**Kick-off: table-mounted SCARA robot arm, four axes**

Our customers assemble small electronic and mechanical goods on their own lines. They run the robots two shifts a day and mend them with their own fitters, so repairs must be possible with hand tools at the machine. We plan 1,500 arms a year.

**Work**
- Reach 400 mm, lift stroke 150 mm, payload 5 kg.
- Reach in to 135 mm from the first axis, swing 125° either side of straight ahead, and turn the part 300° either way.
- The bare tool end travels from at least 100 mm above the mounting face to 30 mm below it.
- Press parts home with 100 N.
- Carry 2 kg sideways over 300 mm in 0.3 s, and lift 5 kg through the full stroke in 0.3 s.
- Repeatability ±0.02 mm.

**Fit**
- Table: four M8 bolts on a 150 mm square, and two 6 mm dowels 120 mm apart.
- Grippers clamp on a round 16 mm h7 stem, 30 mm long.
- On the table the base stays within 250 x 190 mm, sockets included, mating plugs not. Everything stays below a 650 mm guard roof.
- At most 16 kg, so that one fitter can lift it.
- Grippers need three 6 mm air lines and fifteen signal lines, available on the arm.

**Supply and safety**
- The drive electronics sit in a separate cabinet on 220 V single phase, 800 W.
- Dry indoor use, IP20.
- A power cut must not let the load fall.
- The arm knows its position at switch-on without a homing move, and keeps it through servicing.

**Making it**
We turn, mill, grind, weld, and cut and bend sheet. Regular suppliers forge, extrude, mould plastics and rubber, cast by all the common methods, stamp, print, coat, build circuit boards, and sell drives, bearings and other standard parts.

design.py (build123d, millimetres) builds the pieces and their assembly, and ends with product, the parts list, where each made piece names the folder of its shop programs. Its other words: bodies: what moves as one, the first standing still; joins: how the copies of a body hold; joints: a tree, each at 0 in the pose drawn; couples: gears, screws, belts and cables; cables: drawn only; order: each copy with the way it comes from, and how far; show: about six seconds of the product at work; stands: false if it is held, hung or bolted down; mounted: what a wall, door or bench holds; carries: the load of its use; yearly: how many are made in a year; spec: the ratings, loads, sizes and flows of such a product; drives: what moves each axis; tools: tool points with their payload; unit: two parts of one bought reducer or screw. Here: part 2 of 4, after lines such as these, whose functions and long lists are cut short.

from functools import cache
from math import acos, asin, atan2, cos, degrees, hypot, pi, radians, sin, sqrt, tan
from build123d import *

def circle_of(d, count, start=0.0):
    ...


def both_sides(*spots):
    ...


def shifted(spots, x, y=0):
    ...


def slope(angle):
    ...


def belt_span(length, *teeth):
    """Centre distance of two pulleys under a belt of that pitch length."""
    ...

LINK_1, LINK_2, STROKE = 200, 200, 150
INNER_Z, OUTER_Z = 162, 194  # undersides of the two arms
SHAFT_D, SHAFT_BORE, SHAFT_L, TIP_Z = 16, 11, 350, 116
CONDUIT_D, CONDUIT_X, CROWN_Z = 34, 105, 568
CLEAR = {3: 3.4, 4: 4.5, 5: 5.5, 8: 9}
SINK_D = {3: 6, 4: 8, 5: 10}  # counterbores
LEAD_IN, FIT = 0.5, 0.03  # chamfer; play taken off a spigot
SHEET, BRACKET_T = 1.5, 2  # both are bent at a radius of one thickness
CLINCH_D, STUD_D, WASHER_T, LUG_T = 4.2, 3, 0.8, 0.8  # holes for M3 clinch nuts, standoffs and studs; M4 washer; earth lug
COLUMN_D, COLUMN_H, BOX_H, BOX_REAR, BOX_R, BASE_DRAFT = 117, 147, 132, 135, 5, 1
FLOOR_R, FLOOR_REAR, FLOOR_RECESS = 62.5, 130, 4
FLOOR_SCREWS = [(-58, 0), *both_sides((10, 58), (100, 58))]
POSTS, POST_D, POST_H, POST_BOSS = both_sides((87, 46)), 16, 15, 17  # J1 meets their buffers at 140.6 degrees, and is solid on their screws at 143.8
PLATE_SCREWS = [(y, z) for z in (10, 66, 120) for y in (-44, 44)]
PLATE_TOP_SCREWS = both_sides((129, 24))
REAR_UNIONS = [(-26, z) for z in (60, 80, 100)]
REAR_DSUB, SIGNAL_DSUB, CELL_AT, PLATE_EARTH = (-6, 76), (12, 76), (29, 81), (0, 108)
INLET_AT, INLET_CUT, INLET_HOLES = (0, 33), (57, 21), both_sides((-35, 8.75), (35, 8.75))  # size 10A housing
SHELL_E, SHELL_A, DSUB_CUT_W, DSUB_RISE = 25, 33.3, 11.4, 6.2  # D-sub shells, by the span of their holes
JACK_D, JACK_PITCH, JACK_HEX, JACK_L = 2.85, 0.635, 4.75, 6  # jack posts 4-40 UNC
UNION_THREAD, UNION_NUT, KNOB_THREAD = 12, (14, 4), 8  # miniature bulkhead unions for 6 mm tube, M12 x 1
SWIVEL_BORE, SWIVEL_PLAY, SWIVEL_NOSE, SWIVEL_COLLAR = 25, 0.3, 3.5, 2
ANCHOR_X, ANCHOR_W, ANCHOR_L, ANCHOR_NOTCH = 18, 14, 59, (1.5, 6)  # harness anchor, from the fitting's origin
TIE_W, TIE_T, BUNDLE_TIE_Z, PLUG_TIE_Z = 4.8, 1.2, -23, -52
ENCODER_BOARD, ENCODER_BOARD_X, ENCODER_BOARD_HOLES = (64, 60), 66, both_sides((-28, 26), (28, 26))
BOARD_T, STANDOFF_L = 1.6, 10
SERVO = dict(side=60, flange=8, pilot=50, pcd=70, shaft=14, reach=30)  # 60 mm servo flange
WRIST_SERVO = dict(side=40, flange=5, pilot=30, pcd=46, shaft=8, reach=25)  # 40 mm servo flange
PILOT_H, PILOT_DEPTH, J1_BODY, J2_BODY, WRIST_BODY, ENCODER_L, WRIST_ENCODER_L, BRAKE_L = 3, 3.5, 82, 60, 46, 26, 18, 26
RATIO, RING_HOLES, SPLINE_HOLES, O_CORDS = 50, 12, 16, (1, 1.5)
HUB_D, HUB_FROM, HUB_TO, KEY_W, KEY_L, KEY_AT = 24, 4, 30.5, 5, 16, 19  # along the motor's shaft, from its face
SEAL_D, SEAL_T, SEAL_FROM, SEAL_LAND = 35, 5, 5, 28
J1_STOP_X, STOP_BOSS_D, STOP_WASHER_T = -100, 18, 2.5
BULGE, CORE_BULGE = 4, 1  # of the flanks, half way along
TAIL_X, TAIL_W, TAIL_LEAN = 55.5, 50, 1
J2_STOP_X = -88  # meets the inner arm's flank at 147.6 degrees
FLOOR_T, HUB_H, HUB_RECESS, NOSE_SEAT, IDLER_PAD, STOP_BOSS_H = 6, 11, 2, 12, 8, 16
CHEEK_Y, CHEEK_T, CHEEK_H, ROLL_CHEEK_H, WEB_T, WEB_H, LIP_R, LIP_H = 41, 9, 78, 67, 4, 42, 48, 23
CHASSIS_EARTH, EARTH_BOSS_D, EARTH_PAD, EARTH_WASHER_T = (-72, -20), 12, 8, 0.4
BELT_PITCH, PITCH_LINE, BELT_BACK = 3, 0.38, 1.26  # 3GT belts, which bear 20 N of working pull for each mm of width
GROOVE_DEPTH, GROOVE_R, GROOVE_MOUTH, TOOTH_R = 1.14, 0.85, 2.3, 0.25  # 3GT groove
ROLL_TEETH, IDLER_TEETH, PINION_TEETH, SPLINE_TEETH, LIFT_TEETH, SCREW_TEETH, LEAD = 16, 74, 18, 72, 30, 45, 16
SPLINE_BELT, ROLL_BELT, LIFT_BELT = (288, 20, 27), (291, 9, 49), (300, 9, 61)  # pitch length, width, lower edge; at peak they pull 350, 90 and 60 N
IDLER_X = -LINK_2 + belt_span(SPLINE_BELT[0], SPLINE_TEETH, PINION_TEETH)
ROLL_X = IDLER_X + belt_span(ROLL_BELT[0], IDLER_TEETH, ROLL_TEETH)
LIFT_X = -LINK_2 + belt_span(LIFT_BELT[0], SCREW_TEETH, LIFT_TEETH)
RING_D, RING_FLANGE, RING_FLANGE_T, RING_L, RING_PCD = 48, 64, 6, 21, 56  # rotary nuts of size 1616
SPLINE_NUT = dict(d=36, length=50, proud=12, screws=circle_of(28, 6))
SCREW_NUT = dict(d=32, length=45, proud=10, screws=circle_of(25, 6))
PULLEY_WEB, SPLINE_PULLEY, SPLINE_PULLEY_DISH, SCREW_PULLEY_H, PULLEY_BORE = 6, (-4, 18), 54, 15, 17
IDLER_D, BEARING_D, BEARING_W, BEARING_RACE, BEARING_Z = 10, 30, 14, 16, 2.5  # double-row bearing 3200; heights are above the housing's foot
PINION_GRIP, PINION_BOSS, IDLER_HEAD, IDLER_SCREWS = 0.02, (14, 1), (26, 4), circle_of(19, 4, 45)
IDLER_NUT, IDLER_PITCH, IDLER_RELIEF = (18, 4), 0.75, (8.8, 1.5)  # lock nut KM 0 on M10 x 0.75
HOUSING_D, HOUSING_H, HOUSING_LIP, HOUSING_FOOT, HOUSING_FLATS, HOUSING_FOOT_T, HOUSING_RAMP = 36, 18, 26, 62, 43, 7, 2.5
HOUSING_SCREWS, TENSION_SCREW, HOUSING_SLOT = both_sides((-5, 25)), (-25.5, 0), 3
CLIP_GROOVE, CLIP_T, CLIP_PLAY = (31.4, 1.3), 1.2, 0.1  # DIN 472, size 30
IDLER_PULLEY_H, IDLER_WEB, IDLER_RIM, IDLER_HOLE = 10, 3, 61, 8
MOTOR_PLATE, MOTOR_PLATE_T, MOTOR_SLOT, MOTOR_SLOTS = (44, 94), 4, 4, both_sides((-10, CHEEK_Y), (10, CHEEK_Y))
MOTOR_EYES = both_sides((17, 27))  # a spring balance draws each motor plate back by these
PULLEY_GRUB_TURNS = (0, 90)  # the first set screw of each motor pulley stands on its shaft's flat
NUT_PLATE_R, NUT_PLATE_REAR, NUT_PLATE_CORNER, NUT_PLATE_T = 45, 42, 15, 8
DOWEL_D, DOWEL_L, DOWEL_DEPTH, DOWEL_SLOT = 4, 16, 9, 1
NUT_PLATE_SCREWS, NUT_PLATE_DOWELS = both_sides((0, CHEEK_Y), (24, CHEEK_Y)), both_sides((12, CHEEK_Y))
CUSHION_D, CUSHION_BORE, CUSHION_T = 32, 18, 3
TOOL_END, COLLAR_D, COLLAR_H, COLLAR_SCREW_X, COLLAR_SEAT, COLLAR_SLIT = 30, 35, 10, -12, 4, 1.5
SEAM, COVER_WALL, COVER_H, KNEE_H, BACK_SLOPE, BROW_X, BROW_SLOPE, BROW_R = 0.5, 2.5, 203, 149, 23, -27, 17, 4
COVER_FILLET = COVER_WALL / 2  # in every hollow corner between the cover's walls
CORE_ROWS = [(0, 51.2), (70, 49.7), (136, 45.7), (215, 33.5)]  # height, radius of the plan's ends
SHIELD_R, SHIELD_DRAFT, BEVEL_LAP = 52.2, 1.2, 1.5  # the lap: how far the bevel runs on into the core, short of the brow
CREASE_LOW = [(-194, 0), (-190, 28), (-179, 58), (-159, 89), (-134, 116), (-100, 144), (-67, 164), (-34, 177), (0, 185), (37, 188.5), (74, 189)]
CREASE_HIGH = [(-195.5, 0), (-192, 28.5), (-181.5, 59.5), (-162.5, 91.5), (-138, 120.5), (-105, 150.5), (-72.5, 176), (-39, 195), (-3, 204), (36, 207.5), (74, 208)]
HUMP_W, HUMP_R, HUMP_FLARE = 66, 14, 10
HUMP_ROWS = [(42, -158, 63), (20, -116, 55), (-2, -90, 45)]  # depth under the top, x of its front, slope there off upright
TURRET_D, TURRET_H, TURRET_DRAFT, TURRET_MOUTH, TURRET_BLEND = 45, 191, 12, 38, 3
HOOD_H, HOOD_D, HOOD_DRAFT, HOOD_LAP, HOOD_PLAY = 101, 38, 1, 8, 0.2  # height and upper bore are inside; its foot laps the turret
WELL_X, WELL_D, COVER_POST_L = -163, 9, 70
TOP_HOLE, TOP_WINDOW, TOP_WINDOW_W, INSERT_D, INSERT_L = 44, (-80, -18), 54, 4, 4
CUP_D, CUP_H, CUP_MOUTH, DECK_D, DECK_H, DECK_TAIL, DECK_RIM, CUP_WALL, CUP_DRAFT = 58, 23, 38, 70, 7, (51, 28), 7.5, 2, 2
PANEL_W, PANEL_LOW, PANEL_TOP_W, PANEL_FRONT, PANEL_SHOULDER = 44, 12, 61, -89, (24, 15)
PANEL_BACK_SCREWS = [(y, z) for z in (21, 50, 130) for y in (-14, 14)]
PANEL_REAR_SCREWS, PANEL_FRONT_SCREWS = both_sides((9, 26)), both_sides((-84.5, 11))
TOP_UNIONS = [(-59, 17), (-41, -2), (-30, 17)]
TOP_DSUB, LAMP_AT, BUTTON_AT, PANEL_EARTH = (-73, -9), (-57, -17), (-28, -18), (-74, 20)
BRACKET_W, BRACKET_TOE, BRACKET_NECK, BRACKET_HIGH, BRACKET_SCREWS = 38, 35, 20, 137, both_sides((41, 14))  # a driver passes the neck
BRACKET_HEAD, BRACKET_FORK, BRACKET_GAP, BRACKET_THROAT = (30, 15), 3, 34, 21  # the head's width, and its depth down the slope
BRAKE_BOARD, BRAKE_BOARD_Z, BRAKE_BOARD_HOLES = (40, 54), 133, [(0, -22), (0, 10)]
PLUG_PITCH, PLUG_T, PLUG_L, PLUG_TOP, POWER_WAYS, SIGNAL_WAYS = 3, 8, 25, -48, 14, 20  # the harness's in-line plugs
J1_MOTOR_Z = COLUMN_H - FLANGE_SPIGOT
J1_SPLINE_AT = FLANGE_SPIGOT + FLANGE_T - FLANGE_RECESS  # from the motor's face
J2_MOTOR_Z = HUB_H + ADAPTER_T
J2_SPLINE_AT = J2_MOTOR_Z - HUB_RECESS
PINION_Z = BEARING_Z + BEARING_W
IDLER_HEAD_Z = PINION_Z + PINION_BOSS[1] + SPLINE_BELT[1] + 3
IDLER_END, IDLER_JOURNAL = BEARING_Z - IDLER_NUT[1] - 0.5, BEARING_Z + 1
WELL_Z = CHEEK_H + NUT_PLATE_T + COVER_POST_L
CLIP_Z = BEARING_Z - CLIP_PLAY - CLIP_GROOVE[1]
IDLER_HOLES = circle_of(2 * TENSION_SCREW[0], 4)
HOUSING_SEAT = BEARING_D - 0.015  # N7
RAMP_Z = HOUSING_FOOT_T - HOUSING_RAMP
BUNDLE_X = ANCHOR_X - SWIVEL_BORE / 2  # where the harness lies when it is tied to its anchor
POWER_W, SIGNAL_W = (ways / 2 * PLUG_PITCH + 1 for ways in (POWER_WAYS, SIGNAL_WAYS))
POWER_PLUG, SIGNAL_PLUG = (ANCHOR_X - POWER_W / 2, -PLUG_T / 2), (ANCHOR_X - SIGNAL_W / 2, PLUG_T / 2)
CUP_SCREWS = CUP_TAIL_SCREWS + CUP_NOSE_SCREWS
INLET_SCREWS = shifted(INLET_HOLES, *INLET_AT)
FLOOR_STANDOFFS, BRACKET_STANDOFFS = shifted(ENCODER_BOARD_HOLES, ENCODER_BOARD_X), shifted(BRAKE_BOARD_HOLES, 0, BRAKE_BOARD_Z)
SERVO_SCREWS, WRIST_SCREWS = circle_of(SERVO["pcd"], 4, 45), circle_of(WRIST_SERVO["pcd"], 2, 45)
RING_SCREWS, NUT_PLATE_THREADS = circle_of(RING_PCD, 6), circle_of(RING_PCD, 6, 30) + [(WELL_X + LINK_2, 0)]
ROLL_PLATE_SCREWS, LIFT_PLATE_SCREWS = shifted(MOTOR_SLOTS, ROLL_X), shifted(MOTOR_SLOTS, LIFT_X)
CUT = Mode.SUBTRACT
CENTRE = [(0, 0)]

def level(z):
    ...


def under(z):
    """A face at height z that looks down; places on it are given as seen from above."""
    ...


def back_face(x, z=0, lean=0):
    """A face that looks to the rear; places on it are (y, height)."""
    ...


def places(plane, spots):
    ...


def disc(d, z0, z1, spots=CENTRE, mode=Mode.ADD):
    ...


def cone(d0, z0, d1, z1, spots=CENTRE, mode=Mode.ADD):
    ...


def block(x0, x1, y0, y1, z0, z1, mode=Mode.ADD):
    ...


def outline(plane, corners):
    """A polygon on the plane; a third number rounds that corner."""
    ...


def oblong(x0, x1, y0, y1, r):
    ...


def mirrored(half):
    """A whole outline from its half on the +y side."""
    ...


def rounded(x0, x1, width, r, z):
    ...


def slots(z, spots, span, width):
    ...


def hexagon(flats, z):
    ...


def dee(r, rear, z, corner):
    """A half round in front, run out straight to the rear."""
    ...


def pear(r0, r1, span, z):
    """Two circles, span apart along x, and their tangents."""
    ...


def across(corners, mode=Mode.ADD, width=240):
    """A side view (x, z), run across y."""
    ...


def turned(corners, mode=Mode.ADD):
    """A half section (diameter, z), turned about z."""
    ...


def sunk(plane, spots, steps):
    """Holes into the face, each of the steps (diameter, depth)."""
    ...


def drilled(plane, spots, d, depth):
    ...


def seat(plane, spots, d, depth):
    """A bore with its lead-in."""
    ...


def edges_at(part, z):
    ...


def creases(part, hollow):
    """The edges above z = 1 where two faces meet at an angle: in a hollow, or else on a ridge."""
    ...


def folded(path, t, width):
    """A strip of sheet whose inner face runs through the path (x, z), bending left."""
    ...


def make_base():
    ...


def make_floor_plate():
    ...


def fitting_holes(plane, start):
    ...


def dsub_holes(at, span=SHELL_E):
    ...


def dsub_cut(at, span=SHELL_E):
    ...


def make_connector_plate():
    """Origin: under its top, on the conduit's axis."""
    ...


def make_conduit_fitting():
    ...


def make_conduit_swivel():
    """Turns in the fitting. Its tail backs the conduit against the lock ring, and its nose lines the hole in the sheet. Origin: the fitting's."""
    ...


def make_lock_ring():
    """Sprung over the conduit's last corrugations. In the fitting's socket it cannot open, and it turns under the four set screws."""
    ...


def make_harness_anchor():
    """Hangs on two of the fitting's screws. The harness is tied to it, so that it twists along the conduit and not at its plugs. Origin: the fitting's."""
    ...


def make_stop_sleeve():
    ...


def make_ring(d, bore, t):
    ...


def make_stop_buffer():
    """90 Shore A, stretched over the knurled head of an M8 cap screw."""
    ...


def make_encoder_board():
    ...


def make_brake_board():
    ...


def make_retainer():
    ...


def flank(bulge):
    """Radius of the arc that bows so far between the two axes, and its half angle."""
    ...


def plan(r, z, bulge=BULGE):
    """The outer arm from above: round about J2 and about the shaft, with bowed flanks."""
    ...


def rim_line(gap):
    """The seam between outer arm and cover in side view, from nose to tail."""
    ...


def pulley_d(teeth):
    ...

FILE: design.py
def toothed(teeth, z):
    """The section of 3GT pulley bar: round grooves between round-edged lands."""
    r, step = pulley_d(teeth) / 2, 360 / teeth
    root, corner = Vector(r - GROOVE_DEPTH + GROOVE_R, 0), Vector(r - TOOTH_R, 0).rotate(Axis.Z, degrees(GROOVE_MOUTH / 2 / (r - TOOTH_R)))
    flank = (corner - root).normalized().rotate(Axis.Z, degrees(acos((GROOVE_R + TOOTH_R) / (corner - root).length)))
    side = [root + flank * GROOVE_R, corner - flank * TOOTH_R, corner + (corner.normalized() - flank).normalized() * TOOTH_R, corner.normalized() * r]
    other = [Vector(p.X, -p.Y) for p in side]
    with BuildLine(mode=Mode.PRIVATE) as tooth:
        for half in (side, other):
            Line(*half[:2])
            ThreePointArc(*half[1:])
        ThreePointArc(other[0], (r - GROOVE_DEPTH, 0), side[0])
        ThreePointArc(side[3], Vector(r, 0).rotate(Axis.Z, step / 2), other[3].rotate(Axis.Z, step))
    return level(z) * Face(Wire([edge.rotate(Axis.Z, k * step) for k in range(teeth) for edge in tooth.edges()]))


def make_spline_pulley():
    """Origin: on the spline nut's face."""
    low, high = SPLINE_PULLEY
    with BuildPart() as pulley:
        extrude(toothed(SPLINE_TEETH, low), amount=high - low, dir=(0, 0, 1))
        seat(under(low), CENTRE, SPLINE_NUT["d"], -low)
        drilled(level(high), CENTRE, SPLINE_PULLEY_DISH, high - PULLEY_WEB)
        drilled(level(PULLEY_WEB), CENTRE, PULLEY_BORE, PULLEY_WEB)
        drilled(level(PULLEY_WEB), SPLINE_NUT["screws"], CLEAR[4], PULLEY_WEB)
    return pulley.part


def make_screw_pulley():
    """Origin: on the screw nut's face."""
    low = PULLEY_WEB - SCREW_PULLEY_H
    with BuildPart() as pulley:
        extrude(toothed(SCREW_TEETH, low), amount=SCREW_PULLEY_H, dir=(0, 0, 1))
        seat(under(low), CENTRE, SCREW_NUT["d"], -low)
        drilled(level(PULLEY_WEB), CENTRE, PULLEY_BORE, PULLEY_WEB)
        drilled(level(PULLEY_WEB), SCREW_NUT["screws"], CLEAR[4], PULLEY_WEB)
    return pulley.part


def make_idler_pulley():
    """Origin: on the head of the idler shaft. A key reaches each of the housing's three screws through the web."""
    low, high = -IDLER_HEAD[1], IDLER_PULLEY_H - IDLER_HEAD[1]
    with BuildPart() as pulley:
        extrude(toothed(IDLER_TEETH, low), amount=IDLER_PULLEY_H, dir=(0, 0, 1))
        seat(under(low), CENTRE, IDLER_HEAD[0], -low)
        drilled(level(high), CENTRE, IDLER_RIM, high - IDLER_WEB)
        drilled(level(IDLER_WEB), CENTRE, IDLER_D, IDLER_WEB)
        drilled(level(IDLER_WEB), IDLER_SCREWS, CLEAR[3], IDLER_WEB)
        drilled(level(IDLER_WEB), IDLER_HOLES, IDLER_HOLE, IDLER_WEB - low)
    return pulley.part


def make_idler_housing():
    """Slides in its slots as the tension screw's cone goes down the ramp on its foot."""
    flat = HOUSING_FLATS / 2
    with BuildPart() as housing:
        turned([(HOUSING_LIP, 0), (HOUSING_FOOT, 0), (HOUSING_FOOT, HOUSING_FOOT_T), (HOUSING_D, HOUSING_FOOT_T), (HOUSING_D, HOUSING_H), (HOUSING_LIP, HOUSING_H)])
        across([(-flat, 0), (flat, 0), (flat, HOUSING_H), (HOUSING_RAMP - flat, HOUSING_H), (HOUSING_RAMP - flat, HOUSING_FOOT_T), (-flat, RAMP_Z)], Mode.INTERSECT)
        seat(under(0), CENTRE, HOUSING_SEAT, PINION_Z)
        disc(CLIP_GROOVE[0], CLIP_Z, CLIP_Z + CLIP_GROOVE[1], mode=CUT)  # DIN 472 groove
        extrude(slots(0, HOUSING_SCREWS, HOUSING_SLOT, CLEAR[5]), amount=HOUSING_FOOT_T, mode=CUT)
    return housing.part


def make_idler_shaft():
    """The pinion is pressed on under its head, and the nut clamps pinion and bearing against it. Origin: the housing's."""
    (head, high), (relief, wide), grip, top = IDLER_HEAD, IDLER_RELIEF, IDLER_D + PINION_GRIP, IDLER_HEAD_Z + IDLER_HEAD[1]
    with BuildPart() as shaft:
        turned([(0, IDLER_END), (IDLER_D - 2 * LEAD_IN, IDLER_END), (IDLER_D, IDLER_END + LEAD_IN), (IDLER_D, PINION_Z + LEAD_IN), (grip, PINION_Z + LEAD_IN), (grip, IDLER_HEAD_Z),
                (head - FIT, IDLER_HEAD_Z), (head - FIT, top), (0, top)])
        turned([(relief, IDLER_JOURNAL - wide), (head, IDLER_JOURNAL - wide), (head, IDLER_JOURNAL), (relief, IDLER_JOURNAL)], CUT)
        drilled(level(top), IDLER_SCREWS, 3, high)
    return shaft.part


def make_motor_plate():
    with BuildPart() as plate:
        extrude(rounded(-MOTOR_PLATE[0] / 2, MOTOR_PLATE[0] / 2, MOTOR_PLATE[1], 4, 0), amount=MOTOR_PLATE_T)
        drilled(level(MOTOR_PLATE_T), CENTRE, WRIST_SERVO["pilot"] + 0.4, MOTOR_PLATE_T)
        drilled(level(MOTOR_PLATE_T), WRIST_SCREWS, 4, MOTOR_PLATE_T)
        drilled(level(MOTOR_PLATE_T), MOTOR_EYES, CLEAR[4], MOTOR_PLATE_T)
        extrude(slots(0, MOTOR_SLOTS, MOTOR_SLOT, CLEAR[4]), amount=MOTOR_PLATE_T, mode=CUT)  # for tensioning the belt
    return plate.part


def dowel_slot():
    """The second dowel only clocks the nut plate."""
    with BuildSketch() as slot:
        with Locations(NUT_PLATE_DOWELS[1]):
            SlotCenterToCenter(DOWEL_SLOT, DOWEL_D + FIT, rotation=90)
    return slot.sketch


def make_nut_plate():
    """Origin: on the shaft's axis, on its underside."""
    top = level(NUT_PLATE_T)
    with BuildPart() as plate:
        extrude(dee(NUT_PLATE_R, NUT_PLATE_REAR, 0, NUT_PLATE_CORNER), amount=NUT_PLATE_T, dir=(0, 0, 1))
        seat(under(0), CENTRE, RING_D, NUT_PLATE_T)
        drilled(top, NUT_PLATE_THREADS, 4, NUT_PLATE_T)
        drilled(top, NUT_PLATE_SCREWS, CLEAR[4], NUT_PLATE_T)
        seat(under(0), NUT_PLATE_DOWELS[:1], DOWEL_D, NUT_PLATE_T)
        extrude(dowel_slot(), amount=NUT_PLATE_T, mode=CUT)
    return plate.part


def make_cushion():
    return make_ring(CUSHION_D, CUSHION_BORE, CUSHION_T)


def make_collar():
    side = Plane((COLLAR_SCREW_X, -COLLAR_D / 2, COLLAR_H / 2), x_dir=(1, 0, 0), z_dir=(0, -1, 0))
    with BuildPart() as collar:
        disc(COLLAR_D, 0, COLLAR_H)
        chamfer(collar.edges().filter_by(GeomType.CIRCLE), LEAD_IN)
        seat(level(COLLAR_H), CENTRE, SHAFT_D, COLLAR_H)
        to_seat = COLLAR_D / 2 - COLLAR_SEAT
        sunk(side, CENTRE, [(SINK_D[4], 0), (SINK_D[4], to_seat), (CLEAR[4], to_seat), (CLEAR[4], COLLAR_D / 2), (4, COLLAR_D / 2), (4, COLLAR_D)])
        block(-COLLAR_D, COLLAR_SCREW_X, -COLLAR_D, -COLLAR_SEAT, (COLLAR_H - SINK_D[4]) / 2, (COLLAR_H + SINK_D[4]) / 2, CUT)
        block(-COLLAR_D, 0, -COLLAR_SLIT / 2, COLLAR_SLIT / 2, 0, COLLAR_H, CUT)
    return collar.part


# ---------------------------------------------------------------- Covers and user panel

def wrap(s, z, r, bulge):
    """The point at s round the plan from abreast of J2 (negative toward the nose), on the +y side, where the plan's ends have radius r."""
    big, half = flank(bulge)
    s += SHIELD_R * (flank(BULGE)[1] - half)
    if s > 0:
        return Vector(r * sin(half + s / SHIELD_R), r * cos(half + s / SHIELD_R), z)
    turn = half + s / (big + SHIELD_R)
    return Vector(-LINK_2 / 2 + (big + r) * sin(turn), bulge - big + (big + r) * cos(turn), z)


def core_r(z):
    """The barrel curve through CORE_ROWS."""
    total = 0
    for zi, ri in CORE_ROWS:
        for zj, _ in CORE_ROWS:
            ri *= (z - zj) / (zi - zj) if zj != zi else 1
        total += ri
    return total


def shield_r(z):
    return SHIELD_R - z * slope(SHIELD_DRAFT)


def back_x(z, off=0.0):
    """The cover's upright back at height z, or a plane off outside it."""
    return TAIL_X - z * slope(TAIL_LEAN) + off / cos(radians(TAIL_LEAN))


def back_corners(off, clear=0.0):
    """Knee and crown of the cover's back in side view, off outside it; clear moves the slope between them further."""
    knee_z = KNEE_H + off * slope((BACK_SLOPE + TAIL_LEAN) / 2) + clear / sin(radians(BACK_SLOPE - TAIL_LEAN))
    knee_x = back_x(knee_z, off)
    return (knee_x, knee_z), (knee_x - (COVER_H + off - knee_z) * slope(BACK_SLOPE), COVER_H + off)


def shields(wall):
    """Both raised shields with their bevels, as one horseshoe round the cover's core."""
    low, high = (Edge.make_spline([Vector(*p) for p in crease], parameters=list(range(len(crease)))) for crease in (CREASE_LOW, CREASE_HIGH))
    half = []
    for k in range(20):
        a, b = (crease.position_at(k / 19.5) for crease in (low, high))
        depth = (wrap(b.X, 0, shield_r(a.Y), BULGE) - wrap(b.X, 0, core_r(b.Y), CORE_BULGE)).length
        inward = (a - b).normalized() * wall * tan(atan2(depth, (b - a).length) / 2)
        crease = wrap((a + inward).X, (a + inward).Y, shield_r(a.Y) - wall, BULGE)
        inner = crease + (wrap((b + inward).X, (b + inward).Y, core_r(b.Y) - wall, CORE_BULGE) - crease) * (1 + BEVEL_LAP / depth)
        hem = wrap((a + inward).X, -8, shield_r(-8 if k else 0) - wall, BULGE)
        half.append([hem, crease, inner, Vector(inner.X, inner.Y, -8)])
    other = [[Vector(p.X, -p.Y, p.Z) for p in corners] for corners in half[::-1]]
    return Solid.make_loft([Wire.make_polygon(corners) for corners in half + other])


@cache
def cover_skin(wall=0.0):
    """The cover's outside, or with wall the room inside it; both run on below its rim."""
    roof = lambda x: COVER_H - wall / cos(radians(BROW_SLOPE)) + (x - BROW_X) * slope(BROW_SLOPE)
    hump = lambda drop, x, lean: rounded(x + wall / cos(radians(lean)), 0, HUMP_W + 2 * (drop * slope(HUMP_FLARE) - wall), HUMP_R - wall + drop / 3, COVER_H - drop)
    turret = lambda z: TURRET_D + 2 * ((TURRET_H - z) * slope(TURRET_DRAFT) - wall / cos(radians(TURRET_DRAFT)))
    knee, crown = back_corners(-wall)
    with BuildPart() as cover:
        loft([plan(core_r(z) - wall * hypot(1, core_r(z + 0.5) - core_r(z - 0.5)), z, CORE_BULGE) for z in (-14, 62, 138, 215)])
        across([(-300, -20), (100, -20), (100, roof(0)), (0, roof(0), 30), (-300, roof(-300))], Mode.INTERSECT)
        fillet([e for e in cover.edges() if e.bounding_box().min.Z > 100 and e.bounding_box().size.X > 1], BROW_R - wall)
        cone(turret(130), 130, turret(TURRET_H - wall), TURRET_H - wall, [(-LINK_2, 0)])
        fillet(cover.edges().filter_by(lambda e: e.is_closed and e.bounding_box().size.Z > 5), TURRET_BLEND + wall)
        add(shields(wall))
        extrude(rounded(0, back_x(-4) + 2, TAIL_W - 2 * wall, 5 - wall, -4), amount=COVER_H - 10, taper=TAIL_LEAN)
        loft([hump(*row) for row in HUMP_ROWS])
        across([(-300, 0), (back_x(0, -wall), 0), (*knee, 8 - wall), (*crown, 5 - wall), (-300, crown[1])], Mode.INTERSECT)
        fillet(creases(cover, hollow=not wall), COVER_FILLET)
    return cover.part


@cache
def cover_room():
    """The room inside the cover, less the bosses of the screw well and the inserts."""
    ceiling = COVER_H - COVER_WALL
    with BuildPart() as room:
        add(cover_skin(COVER_WALL))
        cone(WELL_D + 2 * COVER_WALL - 1, WELL_Z, WELL_D + 2 * COVER_WALL, WELL_Z + 10, [(WELL_X, 0)], CUT)
        fillet(creases(room, hollow=False), COVER_FILLET)
        cone(2 * INSERT_D - 0.4, COVER_H - INSERT_L - 1.5, 2 * INSERT_D, ceiling + 1, PANEL_FRONT_SCREWS, CUT)
    return room.part


@cache
def cover_openings():
    """What the mould's cavity forms in the cover from above."""
    ceiling = COVER_H - COVER_WALL
    with BuildPart() as openings:
        with BuildSketch(level(ceiling)) as window:
            Circle(TOP_HOLE / 2)
            add(rounded(*TOP_WINDOW, TOP_WINDOW_W, 4, 0))
        extrude(amount=COVER_WALL)
        disc(TURRET_MOUTH, TURRET_H - COVER_WALL, TURRET_H, [(-LINK_2, 0)])
        disc(CLEAR[3], ceiling, COVER_H, PANEL_REAR_SCREWS)
        disc(INSERT_D, COVER_H - INSERT_L - 1.5, COVER_H, PANEL_FRONT_SCREWS)
        cone(WELL_D - 0.4, WELL_Z + COVER_WALL, WELL_D + 0.4, WELL_Z + 12, [(WELL_X, 0)])
        disc(CLEAR[4], WELL_Z, WELL_Z + COVER_WALL, [(WELL_X, 0)])
    return openings.part


BACK = back_face(TAIL_X, lean=TAIL_LEAN)
BACK_HOLES = [(y, (BACK.location * Pos(y, z, -COVER_WALL / 2)).position.Z) for y, z in PANEL_BACK_SCREWS]  # as the mould's slide sees them


def make_arm_cover():
    with BuildPart() as cover:
        add(cover_skin())
        add(cover_room(), mode=CUT)
        across([*rim_line(SEAM), (100, -10), (-300, -10)], CUT)
        add(cover_openings(), mode=CUT)
        drilled(back_face(TAIL_X), BACK_HOLES, CLEAR[3], 8)
    return cover.part


def make_shaft_hood():
    """Glued on the cover's turret, and closed over the raised shaft. Origin: on the turret's top."""
    bore, lap, top = HOOD_D / 2, (TURRET_D + HOOD_PLAY) / 2, HOOD_H + COVER_WALL
    foot, hem = bore + HOOD_H * slope(HOOD_DRAFT), lap + HOOD_LAP * slope(TURRET_DRAFT)
    with BuildPart() as hood:
        revolve(outline(Plane.XZ, [(0, HOOD_H), (bore, HOOD_H, 1), (foot, 0), (lap, 0), (hem, -HOOD_LAP), (hem + COVER_WALL, -HOOD_LAP), (lap + COVER_WALL, 0),
                                   (foot + COVER_WALL, 2 * COVER_WALL), (bore + COVER_WALL, top, COVER_WALL + 1), (0, top)]), Axis.Z)
    return hood.part


def nut_cover_skin(wall=0.0):
    """Deck and cup, drawn mouth up; or with wall the room inside them."""
    with BuildPart() as skin:
        extrude(pear(DECK_D / 2 - wall, DECK_TAIL[1] / 2 - wall, DECK_TAIL[0], 0), amount=DECK_H - wall, dir=(0, 0, 1), taper=CUP_DRAFT)
        cone(CUP_D - 2 * wall + 1, DECK_H - wall, CUP_D - 2 * wall - 0.4, CUP_H - wall)
        fillet(edges_at(skin, CUP_H - wall), 2.8 - wall)
        fillet([e for e in edges_at(skin, DECK_H - wall) if not e.is_closed], 2.8 - wall)
        fillet([e for e in edges_at(skin, DECK_H - wall) if e.is_closed], 1 + wall)
    return skin.part


def make_nut_cover():
    """Origin: on the shaft's axis, on the face that lies against the outer arm."""
    with BuildPart() as cover:
        add(nut_cover_skin())
        extrude(pear(DECK_D / 2 + DECK_RIM, DECK_TAIL[1] / 2 + DECK_RIM, DECK_TAIL[0], 0), amount=CUP_WALL, dir=(0, 0, 1), taper=CUP_DRAFT)
        fillet(cover.faces().filter_by(Plane.XY).filter_by_position(Axis.Z, CUP_WALL - 0.1, CUP_WALL + 0.1)[0].inner_wires()[0].edges(), 0.5)
        add(nut_cover_skin(CUP_WALL), mode=CUT)
        drilled(level(CUP_H), CENTRE, CUP_MOUTH, CUP_WALL)
        drilled(level(CUP_WALL), CUP_SCREWS, CLEAR[3], CUP_WALL)
    return cover.part


PANEL_PATH = [(x, z - COVER_H) for x, z in ((back_x(KNEE_H - 10), KNEE_H - 10), *back_corners(0, 0.3), (0, COVER_H))]
PANEL_BACK = [(-PANEL_W / 2, PANEL_LOW, 3), (PANEL_W / 2, PANEL_LOW, 3), (PANEL_W / 2, KNEE_H - 5), (-PANEL_W / 2, KNEE_H - 5)]
PANEL_TOP = [(PANEL_SHOULDER[0], PANEL_W / 2), (PANEL_SHOULDER[1], PANEL_TOP_W / 2, 8), (PANEL_FRONT, PANEL_TOP_W / 2, 12)]


def make_user_panel():
    """Origin: under its top, on J2."""
    back, top = back_face(TAIL_X, -COVER_H, TAIL_LEAN).offset(SHEET), level(SHEET)
    with BuildPart() as panel:
        folded(PANEL_PATH, SHEET, PANEL_W)
        extrude(outline(back, PANEL_BACK), amount=-SHEET)
        extrude(outline(level(0), mirrored(PANEL_TOP)), amount=SHEET)
        fitting_holes(top, 45)
        drilled(back, PANEL_BACK_SCREWS, CLEAR[3], SHEET)
        drilled(top, PANEL_REAR_SCREWS + PANEL_FRONT_SCREWS + dsub_holes(TOP_DSUB), CLEAR[3], SHEET)
        drilled(top, TOP_UNIONS, UNION_THREAD + 0.4, SHEET)
        drilled(top, [LAMP_AT, BUTTON_AT], KNOB_THREAD + 0.4, SHEET)
        drilled(top, [PANEL_EARTH], STUD_D, SHEET)
        extrude(outline(top, dsub_cut(TOP_DSUB)), amount=-SHEET, mode=CUT)
    return panel.part


BRACKET_IN = -COVER_WALL - BRACKET_T  # its inner face, from the cover's outside
BRACKET_PATH = [(x, z - HUB_H) for x, z in ((BRACKET_TOE + 5, HUB_H + BRACKET_T), (back_x(HUB_H + BRACKET_T, BRACKET_IN), HUB_H + BRACKET_T), *back_corners(BRACKET_IN, -0.5), (BRACKET_THROAT, COVER_H + BRACKET_IN))]
BRACKET_TOP = [(23, 22), (14, PANEL_TOP_W / 2 + 0.5), (BRACKET_FORK, PANEL_TOP_W / 2 + 0.5, 2), (BRACKET_FORK, BRACKET_GAP / 2, 2), (15, BRACKET_GAP / 2, 2), (BRACKET_THROAT, 10)]


def make_conduit_bracket():
    """Origin: under its foot, on J2."""
    back, top = back_face(TAIL_X, -HUB_H, TAIL_LEAN).offset(-COVER_WALL), level(COVER_H - COVER_WALL - HUB_H)
    (x, z), (wide, deep) = BRACKET_PATH[-2], BRACKET_HEAD
    with BuildPart() as bracket:
        folded(BRACKET_PATH, BRACKET_T, BRACKET_NECK)
        folded([(x + deep * slope(BACK_SLOPE), z - deep), *BRACKET_PATH[-2:]], BRACKET_T, wide)
        folded([(BRACKET_TOE, BRACKET_T), BRACKET_PATH[1], (back_x(BRACKET_HIGH, BRACKET_IN), BRACKET_HIGH - HUB_H)], BRACKET_T, BRACKET_W)
        extrude(outline(top, mirrored(BRACKET_TOP)), amount=-BRACKET_T)
        drilled(top, PANEL_REAR_SCREWS, CLINCH_D, BRACKET_T)
        drilled(back, PANEL_BACK_SCREWS + BRACKET_STANDOFFS, CLINCH_D, BRACKET_T)
        drilled(level(BRACKET_T), BRACKET_SCREWS, CLEAR[4], BRACKET_T)
    return bracket.part


# ---------------------------------------------------------------- Bought parts, to their catalogue sizes

def make_cap_screw(m, length):
    head, key = {3: (5.5, 2.5), 4: (7, 3), 5: (8.5, 4), 8: (13, 6), 10: (16, 8)}[m]
    with BuildPart() as screw:
        turned([(0, -length), (m, -length), (m, 0), (head, 0), (head, 0.9 * m), (head - 0.2 * m, m), (0, m)])
        extrude(hexagon(key, m), amount=-0.55 * m, mode=CUT)
    return screw.part


def make_button_screw(m, length):
    head, high, key = 1.9 * m, 0.55 * m, {3: 2, 4: 2.5}[m]
    with BuildPart() as screw:
        turned([(0, -length), (m, -length), (m, 0), (head, 0), (head, 0.15 * high), (0.9 * head, 0.4 * high), (0.45 * head, high), (0, high)])
        extrude(hexagon(key, high), amount=-0.6 * high, mode=CUT)
    return screw.part


def make_countersunk_screw(m, length):
    with BuildPart() as screw:
        turned([(0, -length), (m, -length), (m, -0.62 * m), (2.24 * m, 0), (0, 0)])
        extrude(hexagon(0.6 * m, 0), amount=-0.4 * m, mode=CUT)
    return screw.part


def make_jack_post():
    with BuildPart() as post:
        extrude(hexagon(JACK_HEX, 0), amount=JACK_HEX)
        disc(JACK_D, -JACK_L, 0)
        drilled(level(JACK_HEX), CENTRE, JACK_D, 4)
    return post.part


def make_lock_nut():
    d, high = IDLER_NUT
    with BuildPart() as nut:
        turned([(IDLER_D, -high), (d, -high), (d, -1), (13.5, 0), (IDLER_D, 0)])
        with PolarLocations(d / 2, 4):
            Box(4, 3, 2 * high, mode=CUT)
    return nut.part


def make_set_screw(m, length):
    with BuildPart() as screw:
        disc(m, -length, 0)
        extrude(hexagon(m / 2, 0), amount=-1.5, mode=CUT)
    return screw.part


def make_nut(m, flats, high):
    with BuildPart() as nut:
        extrude(hexagon(flats, 0), amount=high)
        disc(m, 0, high, mode=CUT)
    return nut.part


def make_clinch_nut():
    with BuildPart() as nut:
        turned([(3, -0.9), (CLINCH_D, -0.9), (CLINCH_D, 0), (6.3, 0), (6.3, 1.5), (3, 1.5)])
    return nut.part


def make_stud(length):
    with BuildPart() as stud:
        disc(STUD_D, 0, length)
    return stud.part


def make_pin(d, length):
    with BuildPart() as pin:
        disc(d, 0, length)
        chamfer(pin.edges().filter_by(GeomType.CIRCLE), 0.4)
    return pin.part


def make_insert():
    with BuildPart() as insert:
        disc(INSERT_D, -INSERT_L, 0)
        disc(3, -INSERT_L, 0, mode=CUT)
    return insert.part


def make_o_ring(bore, cord):
    with BuildPart() as ring:
        Torus((bore + cord) / 2, cord / 2)
    return ring.part


def make_shaft_seal():
    with BuildPart() as seal:
        turned([(SEAL_D, 0), (SEAL_D, SEAL_T), (HUB_D + 1.5, SEAL_T), (HUB_D - 0.3, 2), (HUB_D - 0.3, 1.2), (HUB_D + 2, 1.2), (HUB_D + 4, SEAL_T - 1.5), (SEAL_D - 3, SEAL_T - 1.5), (SEAL_D - 3, 0)])
    return seal.part


def make_key(width, length):
    """DIN 6885 A; it lies along z with its foot on x = 0."""
    with BuildPart() as key:
        with BuildSketch(Plane.YZ):
            SlotOverall(length, width, rotation=90)
        extrude(amount=width)
    return key.part


def servo_bores(size, body):
    """Diameters of rotor and journals, and where the rotor begins and ends."""
    return size["side"] / 2, size["shaft"] + 3, size["side"] / 5 - body, -size["side"] / 5


def make_servo(size, body):
    """Housing and stator. Origin: on its face, with the shaft toward +z and the power plug on +x."""
    half, holes = size["side"] / 2, circle_of(size["pcd"], 4, 45)
    rotor, journal, low, high = servo_bores(size, body)
    with BuildPart() as motor:
        extrude(rounded(-half, half, 2 * half, half / 5, 0), amount=-body)
        for x, y in holes:
            with Locations((1.2 * x, 1.2 * y, -size["flange"])):
                Box(0.4 * hypot(x, y) + 9, 2 * half, body, rotation=(0, 0, degrees(atan2(y, x))), align=(Align.CENTER, Align.CENTER, Align.MAX), mode=CUT)
        disc(size["pilot"] - FIT, 0, PILOT_H)
        drilled(level(0), holes if size is SERVO else holes[::2], CLEAR[4], size["flange"])
        disc(journal + 0.06, -body, PILOT_H, mode=CUT)
        disc(rotor + 1, low - 0.1, high + 0.1, mode=CUT)
        block(half, half + 11, *((-16, -2, -36, -14) if size is SERVO else (-8, 8, -39, -29)))
    return motor.part


def make_encoder(size, body, length):
    half = size["side"] / 2
    with BuildPart() as encoder:
        disc(2 * half - 2, -body - length, -body)
        chamfer(edges_at(encoder, -body - length), 3)
        block(half - 6, half + 11, *((2, 14, -body - 16, -body - 2) if size is SERVO else (-8, 8, -body - 14, -body - 5)))
    return encoder.part


def make_rotor(size, body):
    rotor, journal, low, high = servo_bores(size, body)
    shaft, reach, neck = size["shaft"], size["reach"], HUB_FROM if size is SERVO else PILOT_H
    with BuildPart() as part:
        turned([(0, 1 - body), (journal, 1 - body), (journal, low), (rotor, low), (rotor, high), (journal, high), (journal, neck), (shaft, neck), (shaft, reach - 0.5), (shaft - 1, reach), (0, reach)])
        if size is SERVO:
            add(make_key(KEY_W, KEY_L).moved(Pos(shaft / 2 - 3, 0, KEY_AT)), mode=CUT)
            disc(5, reach - 12, reach, mode=CUT)
        else:
            block(shaft / 2 - 0.5, shaft, -shaft, shaft, neck + 2, reach, CUT)
    return part.part


def race(size):
    """Middle of the crossed rollers: diameter and height."""
    return size["spline"], size["length"] - 14


def make_circular_spline(size):
    """With the bearing's inner ring. Origin: on its mounting face."""
    (d, z), top, bore = race(size), size["length"] - 2.5, size["flex"] + 0.2
    with BuildPart() as spline:
        turned([(bore, 0), (d - 1, 0), (d - FIT, 0.5), (d - FIT, z - 2), (d + 4, z), (d - FIT, z + 2), (d - FIT, top), (bore, top)])
        drilled(under(0), size["spline_screws"], 3, 9.5)
        o_groove(size["seals"][0], O_CORDS[0], 0, 1)
    return spline.part


def o_groove(bore, cord, z, way):
    """Its inner wall stretches the O-ring a little, so that it stays in while the reducer is fitted."""
    turned([(bore + 0.3, z), (bore + 3.2 * cord, z), (bore + 3.2 * cord, z + way * 0.75 * cord), (bore + 0.3, z + way * 0.75 * cord)], CUT)


def make_flexspline(size):
    """The hat, with the bearing's outer ring under its brim."""
    (d, z), top, ring, flex = race(size), size["length"], size["ring"] - FIT, size["flex"]
    with BuildPart() as hat:
        turned([(flex - 1.2, 1.5), (flex, 1.5), (flex, top - 2), (d + 0.06, top - 2), (d + 0.06, z + 2.04), (d + 4.1, z), (d + 0.06, z - 2.04), (d + 0.06, 4), (ring, 4), (ring, top - 0.5), (ring - 1, top), (d - 6, top), (d - 6, top - 1.4), (flex - 1.2, top - 1.4)])
        drilled(level(top), size["ring_screws"], 3, 9.5)
        o_groove(size["seals"][1], O_CORDS[1], top, -1)
    return hat.part


def make_wave_generator(size, face):
    """Origin: the motor's; face is how far off the circular spline begins."""
    cam, bore = size["flex"] - 1.3, SERVO["shaft"] + 0.02
    with BuildPart() as generator:
        turned([(bore, HUB_FROM), (HUB_D - 2, HUB_FROM), (HUB_D, HUB_FROM + 1), (HUB_D, face + 2), (cam, face + 2), (cam, face + 11), (HUB_D, face + 11), (HUB_D, HUB_TO), (bore, HUB_TO)])
        block(0, SERVO["shaft"] / 2 + 2.3, -KEY_W / 2, KEY_W / 2, HUB_FROM, HUB_TO, CUT)
    return generator.part


def make_brake():
    """Between the stator and the encoder of the lift or roll motor. Origin: the motor's."""
    half = WRIST_SERVO["side"] / 2
    with BuildPart() as brake:
        disc(2 * half - 2, -WRIST_BODY - BRAKE_L, -WRIST_BODY)
        disc(12, -WRIST_BODY - BRAKE_L, -WRIST_BODY, mode=CUT)
        disc(33, -WRIST_BODY - 7.1, -WRIST_BODY - 4.9, mode=CUT)
        block(half - 4, half + 9, -6, 6, -WRIST_BODY - 18, -WRIST_BODY - 10)
    return brake.part


def make_brake_disc():
    """On the rotor's rear stub."""
    with BuildPart() as part:
        disc(32, -WRIST_BODY - 7, -WRIST_BODY - 5)
        disc(WRIST_SERVO["shaft"], -WRIST_BODY - BRAKE_L + 1, 1 - WRIST_BODY)
    return part.part


def flanged_teeth(teeth, belt, z):
    """3GT teeth for that belt between two flanges, from z up."""
    d, top = pulley_d(teeth), z + belt[1] + 2
    extrude(toothed(teeth, z + 1), amount=top - z - 1, dir=(0, 0, 1))
    disc(d + 3.5, z, z + 1)
    disc(d + 3.5, top, top + 1)


def make_motor_pulley(teeth, belt):
    """Origin: on the end of its hub, which has two set screws."""
    with BuildPart() as pulley:
        flanged_teeth(teeth, belt, 7)
        disc(17.9, 0, 7)
        disc(WRIST_SERVO["shaft"] + 0.02, 0, 40, mode=CUT)
        for turn in PULLEY_GRUB_TURNS:
            drilled(Plane(Rot(0, 0, turn) * back_face(9).location), [(0, 3.5)], 4, 7)
    return pulley.part


def make_pinion():
    """Origin: on the boss that lies on the bearing."""
    with BuildPart() as pinion:
        flanged_teeth(PINION_TEETH, SPLINE_BELT, PINION_BOSS[1])
        disc(PINION_BOSS[0], 0, PINION_BOSS[1])
        seat(level(IDLER_HEAD_Z - PINION_Z), CENTRE, IDLER_D, IDLER_HEAD_Z - PINION_Z)
    return pinion.part

def make_belt(belt, teeth, other):
    """Origin: on the axis of the first pulley; the other lies toward +x."""
    # Its teeth, which lie in the pulleys' grooves, are left off
    span, r0, r1 = belt_span(belt[0], teeth, other), pulley_d(teeth) / 2 + 0.01, pulley_d(other) / 2 + 0.01
    with BuildPart() as band:
        extrude(pear(r0 + BELT_BACK, r1 + BELT_BACK, span, 0), amount=belt[1], dir=(0, 0, 1))
        extrude(pear(r0, r1, span, 0), amount=belt[1], dir=(0, 0, 1), mode=CUT)
    return band.part


def nut_race(nut):
    """The two ball rows, as a stepped land on the nut: (diameter, height) from the flange's outer face."""
    return [(nut["d"] - FIT, -1), (nut["d"] - FIT, -5), (nut["d"] + 4, -7), (nut["d"] + 4, -14), (nut["d"] - FIT, -16), (nut["d"] - FIT, -RING_L)]


def make_nut_ring(nut):
    """A rotary nut's flanged outer ring. Origin: on the nut's face, which looks up."""
    top, body = -nut["proud"], RING_D - FIT
    inside = [(d + 0.1, top + z) for d, z in [(nut["d"] - FIT, 0), *nut_race(nut)[1:]]]
    with BuildPart() as ring:
        turned([*inside, (body - 1, top - RING_L), (body, top - RING_L + 0.5), (body, top - RING_FLANGE_T), (RING_FLANGE, top - RING_FLANGE_T), (RING_FLANGE, top)])
        drilled(level(top), RING_SCREWS, CLEAR[4], RING_FLANGE_T)
    return ring.part


SPLINE_GROOVES = circle_of(SHAFT_D + 1, 4, 45)


def make_rotary_nut(nut):
    bore, d = SHAFT_D + 0.06, nut["d"] - FIT
    with BuildPart() as part:
        turned([(bore, 0), (d - 1, 0), (d, -0.5), *[(a, z - nut["proud"]) for a, z in nut_race(nut)[1:-1]], (d, -nut["length"]), (bore, -nut["length"])])
        drilled(level(0), nut["screws"], 4, 8)
        if nut is SPLINE_NUT:
            disc(2.44, 4 - nut["length"], -10, SPLINE_GROOVES)  # its rows of balls
    return part.part


def make_shaft():
    """Origin: on the tool end, 16 h7."""
    # Its helical track is left off, like the teeth of the reducers
    with BuildPart() as shaft:
        disc(SHAFT_D, 0, SHAFT_L)
        chamfer(shaft.edges().filter_by(GeomType.CIRCLE), LEAD_IN)
        disc(SHAFT_BORE, 0, SHAFT_L, mode=CUT)
        disc(2.5, TOOL_END + COLLAR_H, SHAFT_L, SPLINE_GROOVES, CUT)
        block(-SHAFT_D, 1 - SHAFT_D / 2, -SHAFT_D, SHAFT_D, 10, 20, CUT)  # flat for the tool's set screw
        sunk(back_face(SHAFT_D / 2), [(0, 15)], [(3, 0), (0, 1.5)])  # cone seat
    return shaft.part


def make_cover_post():
    with BuildPart() as post:
        extrude(hexagon(7, 0), amount=COVER_POST_L)
        disc(4, -7, 0)
        drilled(level(COVER_POST_L), CENTRE, 4, 8)
    return post.part


def make_union():
    """Origin: on the panel's outside."""
    with BuildPart() as union:
        turned([(6.2, -13), (UNION_THREAD, -13), (UNION_THREAD, 0), (14, 0), (14, 2.5), (11.5, 3), (11.5, 11), (8, 11), (8, 12.5), (10.5, 12.5), (10.5, 14), (6.2, 14)])
    return union.part


def make_knob(rise):
    """Flat lamp or push button for an 8 mm hole."""
    with BuildPart() as knob:
        turned([(0, -11), (KNOB_THREAD, -11), (KNOB_THREAD, 0), (10.5, 0), (9.5, 1), (6, 1), (5, rise), (0, rise)])
    return knob.part


def make_dsub(span, rows):
    """Along y, mounted from behind; rows: how many contacts each has. Origin: on the panel's inside."""
    shell = (span - 8.6) / 2
    with BuildPart() as dsub:
        extrude(outline(level(0), oblong(-6.25, 6.25, -span / 2 - 2.9, span / 2 + 2.9, 1)), amount=-4)
        extrude(outline(level(0), [(-4, -shell, 2), (4, 1.2 - shell, 2), (4, shell - 1.2, 2), (-4, shell, 2)]), amount=DSUB_RISE)
        block(-4.5, 4.5, -shell, shell, -9, -4)
        drilled(level(0), dsub_holes((0, 0), span), JACK_D, 4)
        pitch = (2 * shell - 6) / (max(rows) - 1)
        drilled(level(DSUB_RISE), [(2 * r - len(rows) + 1, pitch * (k - (count - 1) / 2)) for r, count in enumerate(rows) for k in range(count)], 1, 4)
    return dsub.part


def make_inlet():
    """Bulkhead housing of size 10A with its insert and its locking lever. Origin: on the plate's outside."""
    with BuildPart() as lever:
        extrude(outline(Plane.YZ.offset(-31.8), [(-2, 7, 2), (17.5, 2), (17.5, 9), (11, 18.5, 2), (3, 16, 2)]), amount=63.6)
        block(-30.5, 30.5, -10, 16, 0, 25, CUT)
    with BuildPart() as inlet:
        extrude(rounded(-40.5, 40.5, 29, 3, 0), amount=3)
        extrude(rounded(-30.5, 30.5, 25, 4, 3), amount=17)
        chamfer(edges_at(inlet, 20), 1.2)
        extrude(rounded(-27.5, 27.5, 19, 2, 20), amount=-9, mode=CUT)
        extrude(rounded(-27.5, 27.5, 19, 2, 0), amount=-9)
        disc(1.6, 11, 18, [(8 * k, y) for k in range(-2, 3) for y in (-5, 0, 5)])
        add(lever.part)
        drilled(level(3), INLET_HOLES, CLEAR[3], 3)
    return inlet.part


CELL_D, CELL_L = 14.3, 50.3


def make_cell_holder():
    with BuildPart() as holder:
        block(-8.5, 8.5, -28.5, 28.5, 0, 12)
        with Locations((0, 0, 1.5 + CELL_D / 2)):
            Cylinder(CELL_D / 2, CELL_L, rotation=(90, 0, 0), mode=CUT)
    return holder.part


def make_circlip():
    """With its two lugs for the pliers."""
    lugs = both_sides((CLIP_GROOVE[0] / 2 - 3.2, 4.2))
    with BuildPart() as clip:
        disc(CLIP_GROOVE[0], 0, CLIP_T)
        disc(CLIP_GROOVE[0] - 4.6, 0, CLIP_T, [(0.7, 0)], CUT)
        disc(4.6, 0, CLIP_T, lugs)
        disc(2, 0, CLIP_T, lugs, CUT)
        block(0, CLIP_GROOVE[0], -2.2, 2.2, 0, CLIP_T, CUT)
    return clip.part


def make_cell():
    with BuildPart() as cell:
        disc(CELL_D, 0, CELL_L - 1.2)
        disc(5.1, 0, CELL_L)
    return cell.part


def make_earth_lug():
    with BuildPart() as lug:
        disc(6.5, 0, LUG_T)
        block(0, 7, -1.8, 1.8, 0, LUG_T)
        block(5, 11, -1.8, 1.8, 0, 3.6)
        disc(3.2, 0, LUG_T, mode=CUT)
    return lug.part


def make_inline_plug(width):
    """Plug and receptacle of two rows, latched together."""
    with BuildPart() as plug:
        block(-width / 2, width / 2, -PLUG_T / 2, PLUG_T / 2, -PLUG_L, 0)
        block(-2.5, 2.5, -PLUG_T / 2 - 3, 0, 4 - PLUG_L, 4 - PLUG_L / 2)
    return plug.part


ANCHOR_NECK = both_sides((ANCHOR_X + SHEET, ANCHOR_W / 2 - ANCHOR_NOTCH[0]))


def tie_round(loop, z):
    """A cable tie, drawn tight into the anchor's notches. Origin: the fitting's."""
    front, low = loop.bounding_box().min.X, level(z - TIE_W / 2)
    with BuildPart() as tie:
        extrude(low * Face(loop.outer_wire().offset_2d(TIE_T)), amount=TIE_W, dir=(0, 0, 1))
        block(front - 4, front + 2, 0, 5, z - TIE_W / 2, z + TIE_W / 2)
        extrude(low * loop, amount=TIE_W, dir=(0, 0, 1), mode=CUT)
    return tie.part


def make_cable_tie():
    """Round the harness."""
    turn = atan2(ANCHOR_W / 2 - ANCHOR_NOTCH[0], SWIVEL_BORE / 2 + SHEET) + acos(SWIVEL_BORE / 2 / hypot(ANCHOR_W / 2 - ANCHOR_NOTCH[0], SWIVEL_BORE / 2 + SHEET))
    (x, y), = shifted(circle_of(SWIVEL_BORE, 1, degrees(turn)), BUNDLE_X)
    with BuildSketch() as loop:
        with BuildLine():
            ThreePointArc((x, y), (BUNDLE_X - SWIVEL_BORE / 2, 0), (x, -y))
            Polyline((x, -y), *ANCHOR_NECK, (x, y))
        make_face()
    return tie_round(loop.face(), BUNDLE_TIE_Z)


def make_plug_tie():
    """Round the conduit's halves of both plugs."""
    return tie_round(outline(level(0), [*ANCHOR_NECK, (ANCHOR_X, PLUG_T), (ANCHOR_X - SIGNAL_W, PLUG_T), (ANCHOR_X - SIGNAL_W, 0), (ANCHOR_X - POWER_W, -PLUG_T), (ANCHOR_X, -PLUG_T)]), PLUG_TIE_Z)


# ---------------------------------------------------------------- Where things stand

FLIP = Rot(180, 0, 0)
INNER = Pos(0, 0, INNER_Z)
OUTER = Pos(-LINK_1, 0, OUTER_Z)
QUILL = OUTER * Pos(-LINK_2, 0)
J1_MOTOR = Pos(0, 0, J1_MOTOR_Z)
J2_MOTOR = OUTER * Pos(0, 0, J2_MOTOR_Z) * Rot(0, 0, 90) * FLIP
J1_REDUCER, J2_REDUCER = J1_MOTOR * Pos(0, 0, J1_SPLINE_AT), J2_MOTOR * Pos(0, 0, J2_SPLINE_AT)
ROLL_MOTOR = OUTER * Pos(ROLL_X, 0, ROLL_CHEEK_H + MOTOR_PLATE_T) * Rot(0, 0, -90) * FLIP
LIFT_MOTOR = OUTER * Pos(LIFT_X, 0, CHEEK_H + MOTOR_PLATE_T) * Rot(0, 0, -90) * FLIP
ROLL_PULLEY = OUTER * Pos(ROLL_X, 0, ROLL_BELT[2] + ROLL_BELT[1] + 8.5) * Rot(0, 0, -90) * FLIP
LIFT_PULLEY = OUTER * Pos(LIFT_X, 0, LIFT_BELT[2] + LIFT_BELT[1] + 8.5) * Rot(0, 0, -90) * FLIP
IDLER = OUTER * Pos(IDLER_X, 0, IDLER_PAD)
IDLER_WHEEL = IDLER * Pos(0, 0, IDLER_HEAD_Z + IDLER_HEAD[1])
PINION = IDLER * Pos(0, 0, PINION_Z)
TENSIONER = IDLER * Pos(*TENSION_SCREW, RAMP_Z + 1.12 * 5 + TENSION_SCREW[0] + HOUSING_FLATS / 2)  # its cone lies on the housing's ramp
SPLINE_FACE = QUILL * Pos(0, 0, NOSE_SEAT + RING_FLANGE_T + SPLINE_NUT["proud"])
SCREW_FACE = QUILL * Pos(0, 0, CHEEK_H - RING_FLANGE_T - SCREW_NUT["proud"]) * Rot(0, 0, 30) * FLIP
SHAFT = Pos(-LINK_1 - LINK_2, 0, TIP_Z)
COLLARS = [SHAFT * Pos(0, 0, z) for z in (TOOL_END, SHAFT_L - COLLAR_H)]
REAR, REAR_IN = back_face(BOX_REAR + SHEET), back_face(BOX_REAR)
BASE_FITTING = Pos(CONDUIT_X, 0, BOX_H + SHEET) * Rot(0, 0, 45)
ARM_FITTING = OUTER * Pos(0, 0, COVER_H + SHEET)
ANCHORS = [BASE_FITTING * Rot(0, 0, 90), ARM_FITTING]
FLOOR_Z = FLOOR_RECESS - SHEET
ENCODER_BOARD_AT = Pos(ENCODER_BOARD_X, 0, FLOOR_Z + STANDOFF_L)
BRAKE_BOARD_AT = OUTER * BACK.location * Pos(0, BRAKE_BOARD_Z, -COVER_WALL - STANDOFF_L) * Rot(0, 180, 0)
CELL_HOLDER = REAR_IN.location * Pos(*CELL_AT) * Rot(0, 180, 0)
BASE_LUG = REAR_IN.location * Pos(*PLATE_EARTH) * Rot(0, 180, 0) * Rot(0, 0, -90)
ARM_LUG = OUTER * Pos(*CHASSIS_EARTH, EARTH_PAD)
PANEL_LUG = OUTER * Pos(*PANEL_EARTH, COVER_H) * Rot(0, 0, -90) * FLIP
POWER_PLUG_AT, SIGNAL_PLUG_AT = ARM_FITTING * Pos(*POWER_PLUG, PLUG_TOP), ARM_FITTING * Pos(*SIGNAL_PLUG, PLUG_TOP) * Rot(0, 0, 180)


def at(frame, plane, spots):
    return [frame * place for place in places(plane, spots)]


WORLD = Location()

if __name__ == "__main__":
    m3x6, m3x8, m3x12, m3x16 = (make_cap_screw(3, length) for length in (6, 8, 12, 16))
    m4x10, m4x12, m4x16 = (make_cap_screw(4, length) for length in (10, 12, 16))
    m5x12, m5x16, m8x30, m10x16 = make_cap_screw(5, 12), make_cap_screw(5, 16), make_cap_screw(8, 30), make_cap_screw(10, 16)
    button_6, button_8 = make_button_screw(3, 6), make_button_screw(3, 8)
    grub_4, standoff, insert, dowel, jack_post = make_set_screw(4, 4), make_ring(CLINCH_D, 3, STANDOFF_L), make_insert(), make_pin(DOWEL_D, DOWEL_L), make_jack_post()
    seal, key, retainer, sleeve, buffer = make_shaft_seal(), make_key(KEY_W, KEY_L), make_retainer(), make_stop_sleeve(), make_stop_buffer()
    wrist_motor, wrist_rotor = make_servo(WRIST_SERVO, WRIST_BODY), make_rotor(WRIST_SERVO, WRIST_BODY)
    motor_plate, collar, cushion, fitting, stop_washer = make_motor_plate(), make_collar(), make_cushion(), make_conduit_fitting(), make_ring(16, 10.2, STOP_WASHER_T)
    lock_ring, anchor, housing_washer = make_lock_ring(), make_harness_anchor(), make_ring(10, 5.3, 1)
    union, union_nut, knob_nut, dsub, lug = make_union(), make_nut(UNION_THREAD, *UNION_NUT), make_nut(KNOB_THREAD, 13, 4), make_dsub(SHELL_E, (5, 5, 5)), make_earth_lug()
    swivel, tie, clinch_nut, stud, earth_nut, washer = make_conduit_swivel(), make_cable_tie(), make_clinch_nut(), make_stud(8), make_nut(3, 5.5, 2.4), make_ring(9, 4.3, WASHER_T)
    housing_slots = at(IDLER, level(HOUSING_FOOT_T), HOUSING_SCREWS)
    plate_slots = at(OUTER, level(ROLL_CHEEK_H + MOTOR_PLATE_T), ROLL_PLATE_SCREWS) + at(OUTER, level(CHEEK_H + MOTOR_PLATE_T), LIFT_PLATE_SCREWS)
    behind_sheet = at(WORLD, REAR_IN, INLET_SCREWS) + at(OUTER, BACK.offset(BRACKET_IN), PANEL_BACK_SCREWS) + at(OUTER, level(COVER_H + BRACKET_IN), PANEL_REAR_SCREWS)
    stops = [INNER * Pos(J1_STOP_X, 0) * FLIP, OUTER * Pos(J2_STOP_X, 0) * FLIP]
    dsubs = [REAR_IN.location * Pos(*REAR_DSUB), OUTER * Pos(*TOP_DSUB, COVER_H)]
    signal_dsub = REAR_IN.location * Pos(*SIGNAL_DSUB)
    unions = at(WORLD, REAR, REAR_UNIONS) + at(ARM_FITTING, level(0), TOP_UNIONS)

    assembly = Compound(children=[
        WORLD * make_base(),  # Base-1
        *[place * sleeve for place in at(WORLD, level(BOX_H), POSTS)],  # Stop sleeve
        *[place * m8x30 for place in at(WORLD, level(BOX_H + POST_H), POSTS)],  # Post screw
        *[place * buffer for place in at(WORLD, level(BOX_H + POST_H), POSTS)],  # Stop buffer
        Pos(0, 0, FLOOR_Z) * make_floor_plate(),  # Floor plate-1
        *[place * button_8 for place in at(WORLD, under(FLOOR_Z), FLOOR_SCREWS)],  # Floor screw
        *[place * standoff for place in at(ENCODER_BOARD_AT, level(-STANDOFF_L), ENCODER_BOARD_HOLES) + at(BRAKE_BOARD_AT, level(-STANDOFF_L), BRAKE_BOARD_HOLES)],  # Standoff
        ENCODER_BOARD_AT * make_encoder_board(),  # Encoder board-1
        BRAKE_BOARD_AT * make_brake_board(),  # Brake board-1
        *[place * m3x6 for place in at(ENCODER_BOARD_AT, level(BOARD_T), ENCODER_BOARD_HOLES) + at(BRAKE_BOARD_AT, level(BOARD_T), BRAKE_BOARD_HOLES)],  # Board screw
        Pos(CONDUIT_X, 0, BOX_H) * make_connector_plate(),  # Connector plate-1
        *[place * button_8 for place in at(WORLD, REAR, PLATE_SCREWS) + at(WORLD, level(BOX_H + SHEET), PLATE_TOP_SCREWS)],  # Plate screw
        REAR.location * Pos(*INLET_AT) * make_inlet(),  # Robot connector-1
        *[place * button_8 for place in at(WORLD, REAR.offset(3), INLET_SCREWS)],  # Connector screw
        *[place * FLIP * clinch_nut for place in behind_sheet],  # Clinch nut
        *[place * dsub for place in dsubs],  # User socket
        signal_dsub * make_dsub(SHELL_A, (8, 7)),  # Signal socket-1
        *[place * jack_post for frame, span in zip([signal_dsub, *dsubs], (SHELL_A, SHELL_E, SHELL_E)) for place in at(frame, level(SHEET), dsub_holes((0, 0), span))],  # Jack post
        *[place * union for place in unions],  # Air union
        *[place * Pos(0, 0, -SHEET) * FLIP * union_nut for place in unions],  # Union nut
        CELL_HOLDER * make_cell_holder(),  # Cell holder-1
        CELL_HOLDER * Pos(0, CELL_L / 2, 1.5 + CELL_D / 2) * Rot(90, 0, 0) * make_cell(),  # Backup cell-1
        *[place * lug for place in (BASE_LUG, ARM_LUG, PANEL_LUG)],  # Earth lug
        ARM_LUG * Pos(0, 0, LUG_T) * make_ring(6, 3.2, EARTH_WASHER_T),  # Toothed washer-1
        ARM_LUG * Pos(0, 0, LUG_T + EARTH_WASHER_T) * m3x8,  # Earth screw-1
